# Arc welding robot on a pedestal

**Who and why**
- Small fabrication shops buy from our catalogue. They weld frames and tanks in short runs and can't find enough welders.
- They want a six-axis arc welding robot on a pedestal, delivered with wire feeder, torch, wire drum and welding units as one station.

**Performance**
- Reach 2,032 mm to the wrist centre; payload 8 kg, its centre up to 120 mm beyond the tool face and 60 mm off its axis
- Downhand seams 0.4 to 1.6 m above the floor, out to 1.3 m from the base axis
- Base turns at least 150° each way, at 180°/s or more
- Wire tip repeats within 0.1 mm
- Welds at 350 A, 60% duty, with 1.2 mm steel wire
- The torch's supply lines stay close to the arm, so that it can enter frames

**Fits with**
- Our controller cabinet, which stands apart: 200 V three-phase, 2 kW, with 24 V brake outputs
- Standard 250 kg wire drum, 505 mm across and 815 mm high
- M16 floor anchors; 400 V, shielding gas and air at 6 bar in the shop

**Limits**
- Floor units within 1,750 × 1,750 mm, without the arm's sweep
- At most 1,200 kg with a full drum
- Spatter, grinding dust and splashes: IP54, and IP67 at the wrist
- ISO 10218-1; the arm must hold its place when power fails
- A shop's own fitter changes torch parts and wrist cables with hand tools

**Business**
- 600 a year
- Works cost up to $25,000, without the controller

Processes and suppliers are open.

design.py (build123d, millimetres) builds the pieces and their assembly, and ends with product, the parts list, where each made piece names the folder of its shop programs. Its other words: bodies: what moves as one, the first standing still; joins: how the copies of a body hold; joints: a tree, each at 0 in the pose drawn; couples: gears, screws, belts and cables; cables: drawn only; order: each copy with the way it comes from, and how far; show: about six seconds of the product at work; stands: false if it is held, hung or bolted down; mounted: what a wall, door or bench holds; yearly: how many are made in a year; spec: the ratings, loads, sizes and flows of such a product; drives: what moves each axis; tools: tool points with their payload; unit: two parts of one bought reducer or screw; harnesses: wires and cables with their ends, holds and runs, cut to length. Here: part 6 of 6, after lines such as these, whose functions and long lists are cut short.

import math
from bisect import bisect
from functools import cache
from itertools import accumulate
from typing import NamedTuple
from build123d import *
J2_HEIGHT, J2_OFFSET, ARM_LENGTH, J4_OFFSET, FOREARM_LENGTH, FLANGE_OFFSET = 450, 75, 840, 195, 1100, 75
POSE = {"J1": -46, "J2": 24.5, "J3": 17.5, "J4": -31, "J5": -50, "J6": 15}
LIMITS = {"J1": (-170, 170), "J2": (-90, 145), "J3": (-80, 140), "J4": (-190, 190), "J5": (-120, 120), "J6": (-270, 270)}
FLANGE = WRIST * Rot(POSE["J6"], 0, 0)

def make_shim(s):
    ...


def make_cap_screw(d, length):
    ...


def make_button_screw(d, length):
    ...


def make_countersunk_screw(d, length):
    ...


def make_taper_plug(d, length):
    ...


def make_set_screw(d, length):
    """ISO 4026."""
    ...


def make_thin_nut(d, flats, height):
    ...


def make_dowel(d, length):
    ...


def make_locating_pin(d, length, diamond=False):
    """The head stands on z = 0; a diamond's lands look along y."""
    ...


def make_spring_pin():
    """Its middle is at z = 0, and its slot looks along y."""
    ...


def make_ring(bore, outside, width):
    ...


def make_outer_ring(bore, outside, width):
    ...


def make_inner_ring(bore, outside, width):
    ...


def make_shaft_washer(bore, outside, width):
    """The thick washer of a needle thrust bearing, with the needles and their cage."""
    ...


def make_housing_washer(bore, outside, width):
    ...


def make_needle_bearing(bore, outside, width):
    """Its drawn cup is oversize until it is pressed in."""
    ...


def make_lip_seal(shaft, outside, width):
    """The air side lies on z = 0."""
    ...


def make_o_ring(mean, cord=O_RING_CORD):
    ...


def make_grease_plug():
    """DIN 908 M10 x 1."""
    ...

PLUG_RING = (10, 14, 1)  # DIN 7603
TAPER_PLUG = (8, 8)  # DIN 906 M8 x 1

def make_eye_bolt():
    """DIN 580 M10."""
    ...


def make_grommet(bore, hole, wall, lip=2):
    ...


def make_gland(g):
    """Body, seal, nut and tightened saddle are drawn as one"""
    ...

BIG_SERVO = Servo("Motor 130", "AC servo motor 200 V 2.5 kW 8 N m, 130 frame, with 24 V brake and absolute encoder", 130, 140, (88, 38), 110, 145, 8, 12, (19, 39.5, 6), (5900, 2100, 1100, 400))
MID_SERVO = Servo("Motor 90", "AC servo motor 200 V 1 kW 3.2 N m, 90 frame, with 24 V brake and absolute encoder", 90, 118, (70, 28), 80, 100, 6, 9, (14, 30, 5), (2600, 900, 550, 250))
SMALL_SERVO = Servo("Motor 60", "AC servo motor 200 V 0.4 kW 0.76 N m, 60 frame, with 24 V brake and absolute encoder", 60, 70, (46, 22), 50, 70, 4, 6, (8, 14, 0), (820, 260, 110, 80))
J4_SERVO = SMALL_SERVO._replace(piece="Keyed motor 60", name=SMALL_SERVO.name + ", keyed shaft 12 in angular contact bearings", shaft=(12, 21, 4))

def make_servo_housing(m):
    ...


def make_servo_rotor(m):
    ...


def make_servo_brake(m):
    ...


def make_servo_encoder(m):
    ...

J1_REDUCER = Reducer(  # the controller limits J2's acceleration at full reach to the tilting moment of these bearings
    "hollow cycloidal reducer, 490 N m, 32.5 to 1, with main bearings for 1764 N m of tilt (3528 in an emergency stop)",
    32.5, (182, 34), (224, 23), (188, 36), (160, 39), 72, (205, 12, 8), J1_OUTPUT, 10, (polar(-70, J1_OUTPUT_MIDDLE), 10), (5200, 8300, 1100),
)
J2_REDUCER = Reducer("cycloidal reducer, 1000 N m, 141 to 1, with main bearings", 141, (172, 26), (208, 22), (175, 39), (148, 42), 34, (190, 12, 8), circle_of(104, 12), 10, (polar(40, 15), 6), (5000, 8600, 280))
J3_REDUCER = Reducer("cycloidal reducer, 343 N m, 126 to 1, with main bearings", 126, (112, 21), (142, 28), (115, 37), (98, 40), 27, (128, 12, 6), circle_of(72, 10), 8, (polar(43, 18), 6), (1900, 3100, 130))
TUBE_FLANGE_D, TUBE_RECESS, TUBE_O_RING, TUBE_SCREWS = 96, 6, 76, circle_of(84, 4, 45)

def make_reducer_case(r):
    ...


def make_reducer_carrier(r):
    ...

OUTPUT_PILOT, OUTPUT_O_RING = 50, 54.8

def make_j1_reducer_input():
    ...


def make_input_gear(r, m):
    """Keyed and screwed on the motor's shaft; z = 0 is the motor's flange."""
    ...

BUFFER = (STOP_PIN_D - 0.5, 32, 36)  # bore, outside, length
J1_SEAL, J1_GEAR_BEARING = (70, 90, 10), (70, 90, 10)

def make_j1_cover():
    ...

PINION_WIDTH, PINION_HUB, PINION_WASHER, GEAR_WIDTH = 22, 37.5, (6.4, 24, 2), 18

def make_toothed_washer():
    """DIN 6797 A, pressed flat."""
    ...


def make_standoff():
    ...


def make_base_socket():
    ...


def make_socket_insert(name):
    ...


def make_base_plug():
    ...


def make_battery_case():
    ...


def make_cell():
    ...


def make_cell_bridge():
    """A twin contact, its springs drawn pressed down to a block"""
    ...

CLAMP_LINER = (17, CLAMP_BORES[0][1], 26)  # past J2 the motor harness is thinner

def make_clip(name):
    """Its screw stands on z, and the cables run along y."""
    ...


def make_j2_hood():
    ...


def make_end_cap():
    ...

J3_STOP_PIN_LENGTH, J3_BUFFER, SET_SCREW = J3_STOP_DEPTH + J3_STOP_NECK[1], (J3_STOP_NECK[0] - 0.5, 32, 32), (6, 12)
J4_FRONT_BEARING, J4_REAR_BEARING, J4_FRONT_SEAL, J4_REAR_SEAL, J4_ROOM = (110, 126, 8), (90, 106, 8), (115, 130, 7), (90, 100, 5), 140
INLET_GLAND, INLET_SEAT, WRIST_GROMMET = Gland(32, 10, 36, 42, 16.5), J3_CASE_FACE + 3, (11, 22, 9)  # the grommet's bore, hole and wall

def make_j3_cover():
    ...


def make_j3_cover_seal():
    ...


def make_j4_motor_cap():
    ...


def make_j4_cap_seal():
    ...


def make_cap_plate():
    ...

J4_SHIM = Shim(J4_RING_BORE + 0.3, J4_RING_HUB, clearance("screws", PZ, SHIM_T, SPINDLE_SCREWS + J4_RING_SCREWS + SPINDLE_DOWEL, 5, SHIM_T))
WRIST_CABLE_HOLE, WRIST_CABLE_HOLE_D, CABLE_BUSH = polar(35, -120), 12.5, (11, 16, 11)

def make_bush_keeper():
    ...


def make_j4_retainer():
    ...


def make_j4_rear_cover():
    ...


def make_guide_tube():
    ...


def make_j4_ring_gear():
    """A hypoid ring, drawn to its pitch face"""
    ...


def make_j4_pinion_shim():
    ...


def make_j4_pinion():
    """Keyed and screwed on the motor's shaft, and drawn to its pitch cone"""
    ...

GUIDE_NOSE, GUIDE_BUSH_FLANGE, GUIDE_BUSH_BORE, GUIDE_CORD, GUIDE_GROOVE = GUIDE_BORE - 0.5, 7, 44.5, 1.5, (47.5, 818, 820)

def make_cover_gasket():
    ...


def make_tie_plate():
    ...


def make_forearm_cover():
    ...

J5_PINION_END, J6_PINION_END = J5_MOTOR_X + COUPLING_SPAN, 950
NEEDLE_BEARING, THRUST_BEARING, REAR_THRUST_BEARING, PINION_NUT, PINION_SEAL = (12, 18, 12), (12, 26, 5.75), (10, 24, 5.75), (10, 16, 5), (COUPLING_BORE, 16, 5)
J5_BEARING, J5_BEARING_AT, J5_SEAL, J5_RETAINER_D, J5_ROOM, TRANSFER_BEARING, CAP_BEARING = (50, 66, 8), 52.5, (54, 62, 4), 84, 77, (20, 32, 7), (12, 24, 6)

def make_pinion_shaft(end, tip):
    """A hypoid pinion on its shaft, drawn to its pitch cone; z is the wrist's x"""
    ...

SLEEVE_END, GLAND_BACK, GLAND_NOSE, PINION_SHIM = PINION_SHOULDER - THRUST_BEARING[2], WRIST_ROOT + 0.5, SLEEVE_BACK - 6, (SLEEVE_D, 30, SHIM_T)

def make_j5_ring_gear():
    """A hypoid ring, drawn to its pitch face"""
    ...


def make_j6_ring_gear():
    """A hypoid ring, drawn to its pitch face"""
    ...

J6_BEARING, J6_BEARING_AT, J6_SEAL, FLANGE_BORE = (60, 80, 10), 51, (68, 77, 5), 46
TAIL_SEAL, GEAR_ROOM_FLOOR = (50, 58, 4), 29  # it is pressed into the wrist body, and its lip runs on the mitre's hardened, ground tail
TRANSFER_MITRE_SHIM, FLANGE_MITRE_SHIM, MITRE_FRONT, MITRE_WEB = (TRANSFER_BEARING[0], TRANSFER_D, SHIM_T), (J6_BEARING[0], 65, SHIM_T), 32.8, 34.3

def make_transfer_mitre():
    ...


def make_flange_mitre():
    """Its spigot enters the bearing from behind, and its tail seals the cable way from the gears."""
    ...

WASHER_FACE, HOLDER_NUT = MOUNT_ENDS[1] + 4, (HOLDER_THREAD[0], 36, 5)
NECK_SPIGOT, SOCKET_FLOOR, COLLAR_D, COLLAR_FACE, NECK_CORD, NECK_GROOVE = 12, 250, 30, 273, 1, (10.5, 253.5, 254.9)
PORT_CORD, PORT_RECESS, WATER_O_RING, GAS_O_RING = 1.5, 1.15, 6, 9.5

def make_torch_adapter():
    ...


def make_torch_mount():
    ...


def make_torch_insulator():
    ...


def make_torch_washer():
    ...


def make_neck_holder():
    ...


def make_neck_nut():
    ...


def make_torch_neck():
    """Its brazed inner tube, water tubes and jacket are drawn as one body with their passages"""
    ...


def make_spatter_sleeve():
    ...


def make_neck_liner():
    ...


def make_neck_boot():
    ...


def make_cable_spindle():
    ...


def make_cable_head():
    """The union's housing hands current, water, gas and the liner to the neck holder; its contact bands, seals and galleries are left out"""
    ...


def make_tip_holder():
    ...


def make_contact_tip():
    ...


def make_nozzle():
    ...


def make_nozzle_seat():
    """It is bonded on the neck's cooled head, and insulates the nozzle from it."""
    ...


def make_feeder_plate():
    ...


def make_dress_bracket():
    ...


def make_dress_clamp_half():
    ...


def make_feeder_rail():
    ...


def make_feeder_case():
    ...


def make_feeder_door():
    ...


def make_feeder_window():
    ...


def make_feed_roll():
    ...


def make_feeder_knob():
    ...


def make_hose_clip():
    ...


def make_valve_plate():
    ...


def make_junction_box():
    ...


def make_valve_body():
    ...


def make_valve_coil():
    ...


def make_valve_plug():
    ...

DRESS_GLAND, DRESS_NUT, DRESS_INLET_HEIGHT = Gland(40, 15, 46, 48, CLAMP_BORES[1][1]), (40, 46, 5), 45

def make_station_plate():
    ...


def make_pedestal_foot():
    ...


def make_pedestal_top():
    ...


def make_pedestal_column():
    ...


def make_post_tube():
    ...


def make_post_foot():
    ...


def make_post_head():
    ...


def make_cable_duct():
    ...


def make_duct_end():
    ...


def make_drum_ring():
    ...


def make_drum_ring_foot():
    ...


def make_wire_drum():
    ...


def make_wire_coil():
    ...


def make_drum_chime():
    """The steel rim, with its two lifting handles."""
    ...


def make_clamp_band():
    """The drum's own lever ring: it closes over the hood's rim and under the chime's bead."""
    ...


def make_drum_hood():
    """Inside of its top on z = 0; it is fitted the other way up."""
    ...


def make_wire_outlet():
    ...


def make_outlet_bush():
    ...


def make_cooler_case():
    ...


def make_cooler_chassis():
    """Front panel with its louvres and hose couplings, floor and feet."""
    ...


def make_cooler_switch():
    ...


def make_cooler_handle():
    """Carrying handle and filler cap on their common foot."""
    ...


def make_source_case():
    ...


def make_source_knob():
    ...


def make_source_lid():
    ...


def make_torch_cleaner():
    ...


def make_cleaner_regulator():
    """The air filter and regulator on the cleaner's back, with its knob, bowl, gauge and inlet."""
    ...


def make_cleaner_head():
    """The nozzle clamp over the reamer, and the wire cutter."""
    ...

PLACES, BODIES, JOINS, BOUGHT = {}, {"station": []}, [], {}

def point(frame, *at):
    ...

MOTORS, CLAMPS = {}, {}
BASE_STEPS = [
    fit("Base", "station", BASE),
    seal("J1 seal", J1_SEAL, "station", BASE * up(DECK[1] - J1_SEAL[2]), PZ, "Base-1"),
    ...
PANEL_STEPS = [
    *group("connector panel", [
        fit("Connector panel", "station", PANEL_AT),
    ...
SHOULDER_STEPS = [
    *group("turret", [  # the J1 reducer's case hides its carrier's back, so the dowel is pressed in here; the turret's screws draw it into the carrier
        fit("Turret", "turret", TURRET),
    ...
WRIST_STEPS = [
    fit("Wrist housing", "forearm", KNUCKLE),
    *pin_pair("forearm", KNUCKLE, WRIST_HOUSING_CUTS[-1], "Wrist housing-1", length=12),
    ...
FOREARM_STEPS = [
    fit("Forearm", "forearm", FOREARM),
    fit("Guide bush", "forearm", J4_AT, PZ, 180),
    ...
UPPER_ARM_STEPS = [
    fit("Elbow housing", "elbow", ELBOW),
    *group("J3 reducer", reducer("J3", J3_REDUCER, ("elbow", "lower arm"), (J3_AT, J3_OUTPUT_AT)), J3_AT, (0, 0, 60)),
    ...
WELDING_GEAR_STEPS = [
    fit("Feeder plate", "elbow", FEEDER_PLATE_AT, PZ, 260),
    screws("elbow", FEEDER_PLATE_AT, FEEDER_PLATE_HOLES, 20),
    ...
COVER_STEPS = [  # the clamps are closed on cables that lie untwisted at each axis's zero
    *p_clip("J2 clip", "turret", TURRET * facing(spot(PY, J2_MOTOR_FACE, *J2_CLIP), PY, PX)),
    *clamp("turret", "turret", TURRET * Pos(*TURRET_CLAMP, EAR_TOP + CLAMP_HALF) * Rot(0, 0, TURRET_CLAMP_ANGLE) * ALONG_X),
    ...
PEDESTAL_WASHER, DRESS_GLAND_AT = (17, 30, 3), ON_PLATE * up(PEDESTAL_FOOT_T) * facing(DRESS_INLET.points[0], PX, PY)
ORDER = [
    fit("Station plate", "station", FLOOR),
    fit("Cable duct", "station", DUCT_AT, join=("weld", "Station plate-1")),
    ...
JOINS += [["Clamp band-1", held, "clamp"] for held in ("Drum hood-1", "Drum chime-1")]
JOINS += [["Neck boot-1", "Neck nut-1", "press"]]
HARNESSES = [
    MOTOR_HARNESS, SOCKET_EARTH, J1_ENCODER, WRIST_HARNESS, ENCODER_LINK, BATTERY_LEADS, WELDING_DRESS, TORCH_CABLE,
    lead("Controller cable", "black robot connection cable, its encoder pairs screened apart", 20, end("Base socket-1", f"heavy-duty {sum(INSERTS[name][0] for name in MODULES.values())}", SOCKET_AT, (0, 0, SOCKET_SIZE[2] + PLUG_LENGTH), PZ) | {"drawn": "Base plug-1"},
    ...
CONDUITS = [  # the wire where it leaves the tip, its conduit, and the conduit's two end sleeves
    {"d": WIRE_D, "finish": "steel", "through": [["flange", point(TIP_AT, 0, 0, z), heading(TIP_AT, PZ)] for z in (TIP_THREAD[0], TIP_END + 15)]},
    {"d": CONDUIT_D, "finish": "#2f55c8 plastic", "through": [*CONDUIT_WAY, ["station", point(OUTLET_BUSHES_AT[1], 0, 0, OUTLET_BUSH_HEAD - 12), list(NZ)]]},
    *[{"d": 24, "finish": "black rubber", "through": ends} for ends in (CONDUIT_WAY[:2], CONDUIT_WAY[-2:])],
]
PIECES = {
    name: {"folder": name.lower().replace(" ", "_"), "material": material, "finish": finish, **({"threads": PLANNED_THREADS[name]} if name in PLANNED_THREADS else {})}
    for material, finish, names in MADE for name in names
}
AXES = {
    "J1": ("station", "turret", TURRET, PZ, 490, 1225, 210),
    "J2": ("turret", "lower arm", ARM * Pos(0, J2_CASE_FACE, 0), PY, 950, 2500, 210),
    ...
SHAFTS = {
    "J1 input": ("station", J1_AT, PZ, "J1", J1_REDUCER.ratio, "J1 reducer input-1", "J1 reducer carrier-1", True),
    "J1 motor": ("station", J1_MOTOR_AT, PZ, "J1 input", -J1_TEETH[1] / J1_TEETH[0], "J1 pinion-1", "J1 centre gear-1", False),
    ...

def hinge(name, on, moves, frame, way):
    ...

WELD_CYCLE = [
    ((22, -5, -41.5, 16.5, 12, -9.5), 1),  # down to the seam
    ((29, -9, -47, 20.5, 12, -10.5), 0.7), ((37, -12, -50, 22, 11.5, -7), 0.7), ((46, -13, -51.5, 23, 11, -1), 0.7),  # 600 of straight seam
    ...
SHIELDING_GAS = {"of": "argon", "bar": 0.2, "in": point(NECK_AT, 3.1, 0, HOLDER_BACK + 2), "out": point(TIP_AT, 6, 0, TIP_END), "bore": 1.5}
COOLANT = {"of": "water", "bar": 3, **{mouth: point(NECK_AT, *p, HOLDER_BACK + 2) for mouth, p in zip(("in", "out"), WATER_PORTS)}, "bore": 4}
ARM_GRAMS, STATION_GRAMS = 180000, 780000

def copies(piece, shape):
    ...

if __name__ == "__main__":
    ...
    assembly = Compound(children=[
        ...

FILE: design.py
        *copies("J4 retainer", make_j4_retainer()),  # J4 retainer
        *copies("J4 shim", make_shim(J4_SHIM)),  # J4 shim
        *copies("J4 pinion shim", make_j4_pinion_shim()),  # J4 pinion shim
        *copies("J4 rear cover", make_j4_rear_cover()),  # J4 rear cover
        *copies("Bush keeper", make_bush_keeper()),  # Bush keeper
        *copies("Guide tube", make_guide_tube()),  # Guide tube
        *copies("Tie plate", make_tie_plate()),  # Tie plate
        *copies("Feeder plate", make_feeder_plate()),  # Feeder plate
        *copies("Dress bracket", make_dress_bracket()),  # Dress bracket
        *copies("Feeder rail", make_feeder_rail()),  # Feeder rail
        *copies("Valve plate", make_valve_plate()),  # Valve plate
        *copies("Torch adapter", make_torch_adapter()),  # Torch adapter
        *copies("Torch mount", make_torch_mount()),  # Torch mount
        *copies("Torch insulator", make_torch_insulator()),  # Torch insulator
        *copies("Torch washer", make_torch_washer()),  # Torch washer
        *copies("Neck holder", make_neck_holder()),  # Neck holder
        *copies("Tip holder", make_tip_holder()),  # Tip holder
        *copies("Neck nut", make_neck_nut()),  # Neck nut
        *copies("Contact tip", make_contact_tip()),  # Contact tip
        *copies("Nozzle", make_nozzle()),  # Nozzle
        *copies("J1 cover", make_j1_cover()),  # J1 cover
        *copies("J2 hood", make_j2_hood()),  # J2 hood
        *copies("J3 cover", make_j3_cover()),  # J3 cover
        *copies("J4 motor cap", make_j4_motor_cap()),  # J4 motor cap
        *copies("Cap plate", make_cap_plate()),  # Cap plate
        *copies("Cover gasket", make_cover_gasket()),  # Cover gasket
        *copies("Forearm cover", make_forearm_cover()),  # Forearm cover
        *copies("Station plate", make_station_plate()),  # Station plate
        *copies("Drum ring", make_drum_ring()),  # Drum ring
        *copies("Drum ring foot", make_drum_ring_foot()),  # Drum ring foot
        *copies("Cable duct", make_cable_duct()),  # Cable duct
        *copies("Duct end", make_duct_end()),  # Duct end
        *copies("Pedestal foot", make_pedestal_foot()),  # Pedestal foot
        *copies("Pedestal column", make_pedestal_column()),  # Pedestal column
        *copies("Pedestal top", make_pedestal_top()),  # Pedestal top
        *copies("Post foot", make_post_foot()),  # Post foot
        *copies("Post tube", make_post_tube()),  # Post tube
        *copies("Post head", make_post_head()),  # Post head
        *copies("Drum hood", make_drum_hood()),  # Drum hood
        *copies("Wire outlet", make_wire_outlet()),  # Wire outlet
        *copies("Outlet bush", make_outlet_bush()),  # Outlet bush
        *copies("J1 seal", make_lip_seal(*J1_SEAL)),  # J1 seal
        *copies("J1 reducer case", make_reducer_case(J1_REDUCER)),  # J1 reducer case
        *copies("J1 reducer carrier", make_reducer_carrier(J1_REDUCER)),  # J1 reducer carrier
        *copies("J1 reducer input", make_j1_reducer_input()),  # J1 reducer input
        *copies("J1 reducer O-ring", make_o_ring(J1_REDUCER.spigot[0] + 3)),  # J1 reducer O-ring
        *copies("Cable tube O-ring", make_o_ring(TUBE_O_RING)),  # Cable tube O-ring
        *copies("Centre gear bearing outer ring", make_outer_ring(*J1_GEAR_BEARING)),  # Centre gear bearing outer ring
        *copies("Centre gear bearing inner ring", make_inner_ring(*J1_GEAR_BEARING)),  # Centre gear bearing inner ring
        *copies("Motor 130 stator", make_servo_housing(BIG_SERVO)),  # Motor 130 stator
        *copies("Motor 130 rotor", make_servo_rotor(BIG_SERVO)),  # Motor 130 rotor
        *copies("Motor 130 brake", make_servo_brake(BIG_SERVO)),  # Motor 130 brake
        *copies("Motor 130 encoder", make_servo_encoder(BIG_SERVO)),  # Motor 130 encoder

        *copies("Motor 130 O-ring", make_o_ring(BIG_SERVO.pilot + 4)),  # Motor 130 O-ring
        *copies("Pinion washer", make_ring(*PINION_WASHER)),  # Pinion washer
        *copies("Plug ring", make_ring(*PLUG_RING)),  # Plug ring
        *copies("Grease plug", make_grease_plug()),  # Grease plug
        *copies("Stop buffer", make_ring(*BUFFER)),  # Stop buffer
        *copies("J3 stop buffer", make_ring(*J3_BUFFER)),  # J3 stop buffer
        *copies("Battery case", make_battery_case()),  # Battery case
        *copies("Cell", make_cell()),  # Cell
        *copies("Cell bridge", make_cell_bridge()),  # Cell bridge
        *copies("Base socket", make_base_socket()),  # Base socket
        *copies("Socket insert", make_socket_insert("Socket insert")),  # Socket insert
        *copies("Wrist insert", make_socket_insert("Wrist insert")),  # Wrist insert
        *copies("Signal insert", make_socket_insert("Signal insert")),  # Signal insert
        *copies("Toothed washer", make_toothed_washer()),  # Toothed washer
        *copies("Standoff", make_standoff()),  # Standoff
        *copies("Eye bolt", make_eye_bolt()),  # Eye bolt
        *copies("J2 reducer case", make_reducer_case(J2_REDUCER)),  # J2 reducer case
        *copies("J2 reducer carrier", make_reducer_carrier(J2_REDUCER)),  # J2 reducer carrier
        *copies("J2 reducer O-ring", make_o_ring(J2_REDUCER.spigot[0] + 3)),  # J2 reducer O-ring
        *copies("J2 reducer input", make_input_gear(J2_REDUCER, BIG_SERVO)),  # J2 reducer input
        *copies("Output O-ring", make_o_ring(OUTPUT_O_RING)),  # Output O-ring
        *copies("End cap", make_end_cap()),  # End cap
        *copies("J5 bearing outer ring", make_outer_ring(*J5_BEARING)),  # J5 bearing outer ring
        *copies("J5 bearing inner ring", make_inner_ring(*J5_BEARING)),  # J5 bearing inner ring
        *copies("J5 seal", make_lip_seal(*J5_SEAL)),  # J5 seal
        *copies("Transfer bearing outer ring", make_outer_ring(*TRANSFER_BEARING)),  # Transfer bearing outer ring
        *copies("Transfer bearing inner ring", make_inner_ring(*TRANSFER_BEARING)),  # Transfer bearing inner ring
        *copies("Cap bearing outer ring", make_outer_ring(*CAP_BEARING)),  # Cap bearing outer ring
        *copies("Cap bearing inner ring", make_inner_ring(*CAP_BEARING)),  # Cap bearing inner ring
        *copies("J5 hypoid ring", make_j5_ring_gear()),  # J5 hypoid ring
        *copies("J5 hypoid pinion", make_pinion_shaft(J5_PINION_END, -21.5)),  # J5 hypoid pinion
        *copies("Thrust shaft washer", make_shaft_washer(*THRUST_BEARING)),  # Thrust shaft washer
        *copies("Thrust housing washer", make_housing_washer(*THRUST_BEARING)),  # Thrust housing washer
        *copies("Rear thrust shaft washer", make_shaft_washer(*REAR_THRUST_BEARING)),  # Rear thrust shaft washer
        *copies("Rear thrust housing washer", make_housing_washer(*REAR_THRUST_BEARING)),  # Rear thrust housing washer
        *copies("Pinion shim", make_ring(*PINION_SHIM)),  # Pinion shim
        *copies("Pinion seal", make_lip_seal(*PINION_SEAL)),  # Pinion seal
        *copies("Needle bearing", make_needle_bearing(*NEEDLE_BEARING)),  # Needle bearing
        *copies("Pinion nut", make_thin_nut(*PINION_NUT)),  # Pinion nut
        *copies("J6 hypoid pinion", make_pinion_shaft(J6_PINION_END, -14.5)),  # J6 hypoid pinion
        *copies("J6 hypoid ring", make_j6_ring_gear()),  # J6 hypoid ring
        *copies("Taper plug", make_taper_plug(*TAPER_PLUG)),  # Taper plug
        *copies("Set screw", make_set_screw(*SET_SCREW)),  # Set screw
        *copies("Transfer mitre", make_transfer_mitre()),  # Transfer mitre
        *copies("Transfer mitre shim", make_ring(*TRANSFER_MITRE_SHIM)),  # Transfer mitre shim
        *copies("Flange mitre shim", make_ring(*FLANGE_MITRE_SHIM)),  # Flange mitre shim
        *copies("J6 bearing outer ring", make_outer_ring(*J6_BEARING)),  # J6 bearing outer ring
        *copies("J6 bearing inner ring", make_inner_ring(*J6_BEARING)),  # J6 bearing inner ring
        *copies("Flange mitre", make_flange_mitre()),  # Flange mitre
        *copies("Dowel 4x8", make_dowel(4, 8)),  # Dowel 4x8
        *copies("Dowel 4x10", make_dowel(4, 10)),  # Dowel 4x10
        *copies("Spring pin", make_spring_pin()),  # Spring pin
        *copies("Locating pin 4x10", make_locating_pin(4, 10)),  # Locating pin 4x10
        *copies("Diamond pin 4x10", make_locating_pin(4, 10, diamond=True)),  # Diamond pin 4x10
        *copies("Locating pin 4x12", make_locating_pin(4, 12)),  # Locating pin 4x12
        *copies("Diamond pin 4x12", make_locating_pin(4, 12, diamond=True)),  # Diamond pin 4x12
        *copies("Diamond pin 6x16", make_locating_pin(6, 16, diamond=True)),  # Diamond pin 6x16
        *copies("Dowel 5x40", make_dowel(5, 40)),  # Dowel 5x40
        *copies("Mitre seal", make_lip_seal(*TAIL_SEAL)),  # Mitre seal
        *copies("J6 seal", make_lip_seal(*J6_SEAL)),  # J6 seal
        *copies("Motor 60 stator", make_servo_housing(SMALL_SERVO)),  # Motor 60 stator
        *copies("Motor 60 rotor", make_servo_rotor(SMALL_SERVO)),  # Motor 60 rotor
        *copies("Motor 60 brake", make_servo_brake(SMALL_SERVO)),  # Motor 60 brake
        *copies("Motor 60 encoder", make_servo_encoder(SMALL_SERVO)),  # Motor 60 encoder
        *copies("J3 reducer case", make_reducer_case(J3_REDUCER)),  # J3 reducer case
        *copies("J3 reducer carrier", make_reducer_carrier(J3_REDUCER)),  # J3 reducer carrier
        *copies("J3 reducer O-ring", make_o_ring(J3_REDUCER.spigot[0] + 3)),  # J3 reducer O-ring
        *copies("Motor 90 stator", make_servo_housing(MID_SERVO)),  # Motor 90 stator
        *copies("Motor 90 rotor", make_servo_rotor(MID_SERVO)),  # Motor 90 rotor
        *copies("Motor 90 brake", make_servo_brake(MID_SERVO)),  # Motor 90 brake
        *copies("Motor 90 encoder", make_servo_encoder(MID_SERVO)),  # Motor 90 encoder
        *copies("Motor 90 O-ring", make_o_ring(MID_SERVO.pilot + 4)),  # Motor 90 O-ring
        *copies("J3 reducer input", make_input_gear(J3_REDUCER, MID_SERVO)),  # J3 reducer input
        *copies("J4 front bearing outer ring", make_outer_ring(*J4_FRONT_BEARING)),  # J4 front bearing outer ring
        *copies("J4 front bearing inner ring", make_inner_ring(*J4_FRONT_BEARING)),  # J4 front bearing inner ring
        *copies("J4 front seal", make_lip_seal(*J4_FRONT_SEAL)),  # J4 front seal
        *copies("J4 hypoid ring", make_j4_ring_gear()),  # J4 hypoid ring
        *copies("J4 rear bearing outer ring", make_outer_ring(*J4_REAR_BEARING)),  # J4 rear bearing outer ring
        *copies("J4 rear bearing inner ring", make_inner_ring(*J4_REAR_BEARING)),  # J4 rear bearing inner ring
        *copies("J4 rear seal", make_lip_seal(*J4_REAR_SEAL)),  # J4 rear seal
        *copies("Guide O-ring", make_o_ring(GUIDE_GROOVE[0] + GUIDE_CORD, GUIDE_CORD)),  # Guide O-ring
        *copies("Keyed motor 60 stator", make_servo_housing(J4_SERVO)),  # Keyed motor 60 stator
        *copies("Keyed motor 60 rotor", make_servo_rotor(J4_SERVO)),  # Keyed motor 60 rotor
        *copies("Keyed motor 60 brake", make_servo_brake(J4_SERVO)),  # Keyed motor 60 brake
        *copies("Keyed motor 60 encoder", make_servo_encoder(J4_SERVO)),  # Keyed motor 60 encoder
        *copies("Motor 60 O-ring", make_o_ring(SMALL_SERVO.pilot + 4)),  # Motor 60 O-ring
        *copies("J4 hypoid pinion", make_j4_pinion()),  # J4 hypoid pinion
        *copies("Harness gland", make_gland(INLET_GLAND)),  # Harness gland
        *copies("Dress gland", make_gland(DRESS_GLAND)),  # Dress gland
        *copies("Gland nut", make_thin_nut(*DRESS_NUT)),  # Gland nut
        *copies("Wrist cable grommet", make_grommet(*WRIST_GROMMET)),  # Wrist cable grommet
        *copies("Cable bush", make_ring(*CABLE_BUSH)),  # Cable bush
        *copies("J3 cover seal", make_j3_cover_seal()),  # J3 cover seal
        *copies("J4 cap seal", make_j4_cap_seal()),  # J4 cap seal
        *copies("Feeder case", make_feeder_case()),  # Feeder case
        *copies("Feeder door", make_feeder_door()),  # Feeder door
        *copies("Feeder window", make_feeder_window()),  # Feeder window
        *copies("Feed roll", make_feed_roll()),  # Feed roll
        *copies("Feeder knob", make_feeder_knob()),  # Feeder knob
        *copies("Hose clip", make_hose_clip()),  # Hose clip
        *copies("Valve body", make_valve_body()),  # Valve body
        *copies("Valve coil", make_valve_coil()),  # Valve coil
        *copies("Valve plug", make_valve_plug()),  # Valve plug
        *copies("Junction box", make_junction_box()),  # Junction box
        *copies("Gas port O-ring", make_o_ring(GAS_O_RING, PORT_CORD)),  # Gas port O-ring
        *copies("Water port O-ring", make_o_ring(WATER_O_RING, PORT_CORD)),  # Water port O-ring
        *copies("Cable head", make_cable_head()),  # Cable head
        *copies("Cable spindle", make_cable_spindle()),  # Cable spindle
        *copies("Holder nut", make_thin_nut(*HOLDER_NUT)),  # Holder nut
        *copies("Torch neck", make_torch_neck()),  # Torch neck
        *copies("Spatter sleeve", make_spatter_sleeve()),  # Spatter sleeve
        *copies("Neck boot", make_neck_boot()),  # Neck boot
        *copies("Neck O-ring", make_o_ring(NECK_GROOVE[0] + NECK_CORD, NECK_CORD)),  # Neck O-ring
        *copies("Neck liner", make_neck_liner()),  # Neck liner
        *copies("Nozzle seat", make_nozzle_seat()),  # Nozzle seat
        *copies("Clamp liner", make_ring(*CLAMP_LINER)),  # Clamp liner
        *copies("J2 clip", make_clip("J2 clip")),  # J2 clip
        *copies("Harness clip", make_clip("Harness clip")),  # Harness clip
        *copies("Dress clamp", make_dress_clamp_half()),  # Dress clamp
        *copies("Base plug", make_base_plug()),  # Base plug
        *copies("Washer M16", make_ring(*PEDESTAL_WASHER)),  # Washer M16
        *copies("Dowel 10x24", make_dowel(10, 24)),  # Dowel 10x24
        *copies("Cooler chassis", make_cooler_chassis()),  # Cooler chassis
        *copies("Cooler case", make_cooler_case()),  # Cooler case
        *copies("Cooler handle", make_cooler_handle()),  # Cooler handle
        *copies("Cooler switch", make_cooler_switch()),  # Cooler switch
        *copies("Source case", make_source_case()),  # Source case
        *copies("Source lid", make_source_lid()),  # Source lid
        *copies("Source knob", make_source_knob()),  # Source knob
        *copies("Torch cleaner", make_torch_cleaner()),  # Torch cleaner
        *copies("Cleaner head", make_cleaner_head()),  # Cleaner head
        *copies("Cleaner regulator", make_cleaner_regulator()),  # Cleaner regulator
        *copies("Wire drum", make_wire_drum()),  # Wire drum
        *copies("Wire coil", make_wire_coil()),  # Wire coil
        *copies("Drum chime", make_drum_chime()),  # Drum chime
        *copies("Clamp band", make_clamp_band()),  # Clamp band
        *copies("Button screw M5x8", make_button_screw(5, 8)),  # Button screw M5x8
        *copies("Button screw M5x10", make_button_screw(5, 10)),  # Button screw M5x10
        *copies("Button screw M5x12", make_button_screw(5, 12)),  # Button screw M5x12
        *copies("Button screw M8x12", make_button_screw(8, 12)),  # Button screw M8x12
        *copies("Cap screw M3x6", make_cap_screw(3, 6)),  # Cap screw M3x6
        *copies("Cap screw M3x8", make_cap_screw(3, 8)),  # Cap screw M3x8
        *copies("Cap screw M3x10", make_cap_screw(3, 10)),  # Cap screw M3x10
        *copies("Cap screw M3x20", make_cap_screw(3, 20)),  # Cap screw M3x20
        *copies("Cap screw M3x25", make_cap_screw(3, 25)),  # Cap screw M3x25
        *copies("Cap screw M4x10", make_cap_screw(4, 10)),  # Cap screw M4x10
        *copies("Cap screw M4x12", make_cap_screw(4, 12)),  # Cap screw M4x12
        *copies("Cap screw M4x16", make_cap_screw(4, 16)),  # Cap screw M4x16
        *copies("Cap screw M4x20", make_cap_screw(4, 20)),  # Cap screw M4x20
        *copies("Cap screw M4x30", make_cap_screw(4, 30)),  # Cap screw M4x30
        *copies("Cap screw M4x50", make_cap_screw(4, 50)),  # Cap screw M4x50
        *copies("Cap screw M5x6", make_cap_screw(5, 6)),  # Cap screw M5x6
        *copies("Cap screw M5x10", make_cap_screw(5, 10)),  # Cap screw M5x10
        *copies("Cap screw M5x16", make_cap_screw(5, 16)),  # Cap screw M5x16
        *copies("Cap screw M5x25", make_cap_screw(5, 25)),  # Cap screw M5x25
        *copies("Cap screw M5x45", make_cap_screw(5, 45)),  # Cap screw M5x45
        *copies("Cap screw M5x50", make_cap_screw(5, 50)),  # Cap screw M5x50
        *copies("Cap screw M6x12", make_cap_screw(6, 12)),  # Cap screw M6x12
        *copies("Cap screw M6x16", make_cap_screw(6, 16)),  # Cap screw M6x16
        *copies("Cap screw M6x18", make_cap_screw(6, 18)),  # Cap screw M6x18
        *copies("Cap screw M6x35", make_cap_screw(6, 35)),  # Cap screw M6x35
        *copies("Cap screw M6x50", make_cap_screw(6, 50)),  # Cap screw M6x50
        *copies("Cap screw M8x20", make_cap_screw(8, 20)),  # Cap screw M8x20
        *copies("Cap screw M8x30", make_cap_screw(8, 30)),  # Cap screw M8x30
        *copies("Cap screw M10x25", make_cap_screw(10, 25)),  # Cap screw M10x25
        *copies("Cap screw M10x40", make_cap_screw(10, 40)),  # Cap screw M10x40
        *copies("Cap screw M16x40", make_cap_screw(16, 40)),  # Cap screw M16x40
        *copies("Countersunk screw M3x10", make_countersunk_screw(3, 10)),  # Countersunk screw M3x10
        *copies("Countersunk screw M4x12", make_countersunk_screw(4, 12)),  # Countersunk screw M4x12
        *copies("Countersunk screw M5x25", make_countersunk_screw(5, 25)),  # Countersunk screw M5x25
        *copies("Countersunk screw M6x16", make_countersunk_screw(6, 16)),  # Countersunk screw M6x16
    ])

product = {
    "name": "Six-axis arc welding robot on a pedestal",
    "yearly": 600,
    "pieces": PIECES | BOUGHT,
    "bodies": BODIES,
    "joins": JOINS,
    "joints": [
        *[hinge(name, *axis[:4]) | {"range": [limit - POSE[name] for limit in LIMITS[name]]} for name, axis in AXES.items()],
        *[hinge(name, on, name, frame, way) for name, (on, frame, way, *_) in SHAFTS.items()],
    ],
    "couples": [{"follows": name, "drive": drive, "ratio": ratio, "between": [wheel, other], "unit": one_unit} for name, (*_, drive, ratio, wheel, other, one_unit) in SHAFTS.items()],
    "drives": [
        {"joint": name, "by": MOTORS[name][2][:2], "rated": rated, "peak": peak, "speed": speed, "brake": True, **({"with": "J5"} if name == "J6" else {})}
        for name, (*_, rated, peak, speed) in AXES.items()
    ],
    "tools": [{"on": "Tool flange-1", "at": point(FLANGE, FLANGE_OFFSET, 0, 0), "payload_kg": 8}],
    "harnesses": HARNESSES,
    "cables": CONDUITS,
    "order": ORDER,
    "stands": False,  # it is bolted down, against the arm's braking torque
    "mounted": ["Station plate-1"],
    "show": [{"move": dict(zip(AXES, angles)), "seconds": seconds} for angles, seconds in WELD_CYCLE],
    "spec": {"grams": ARM_GRAMS + STATION_GRAMS, "volts": 200, "watts": 2000, "flows": [SHIELDING_GAS, COOLANT]},
}
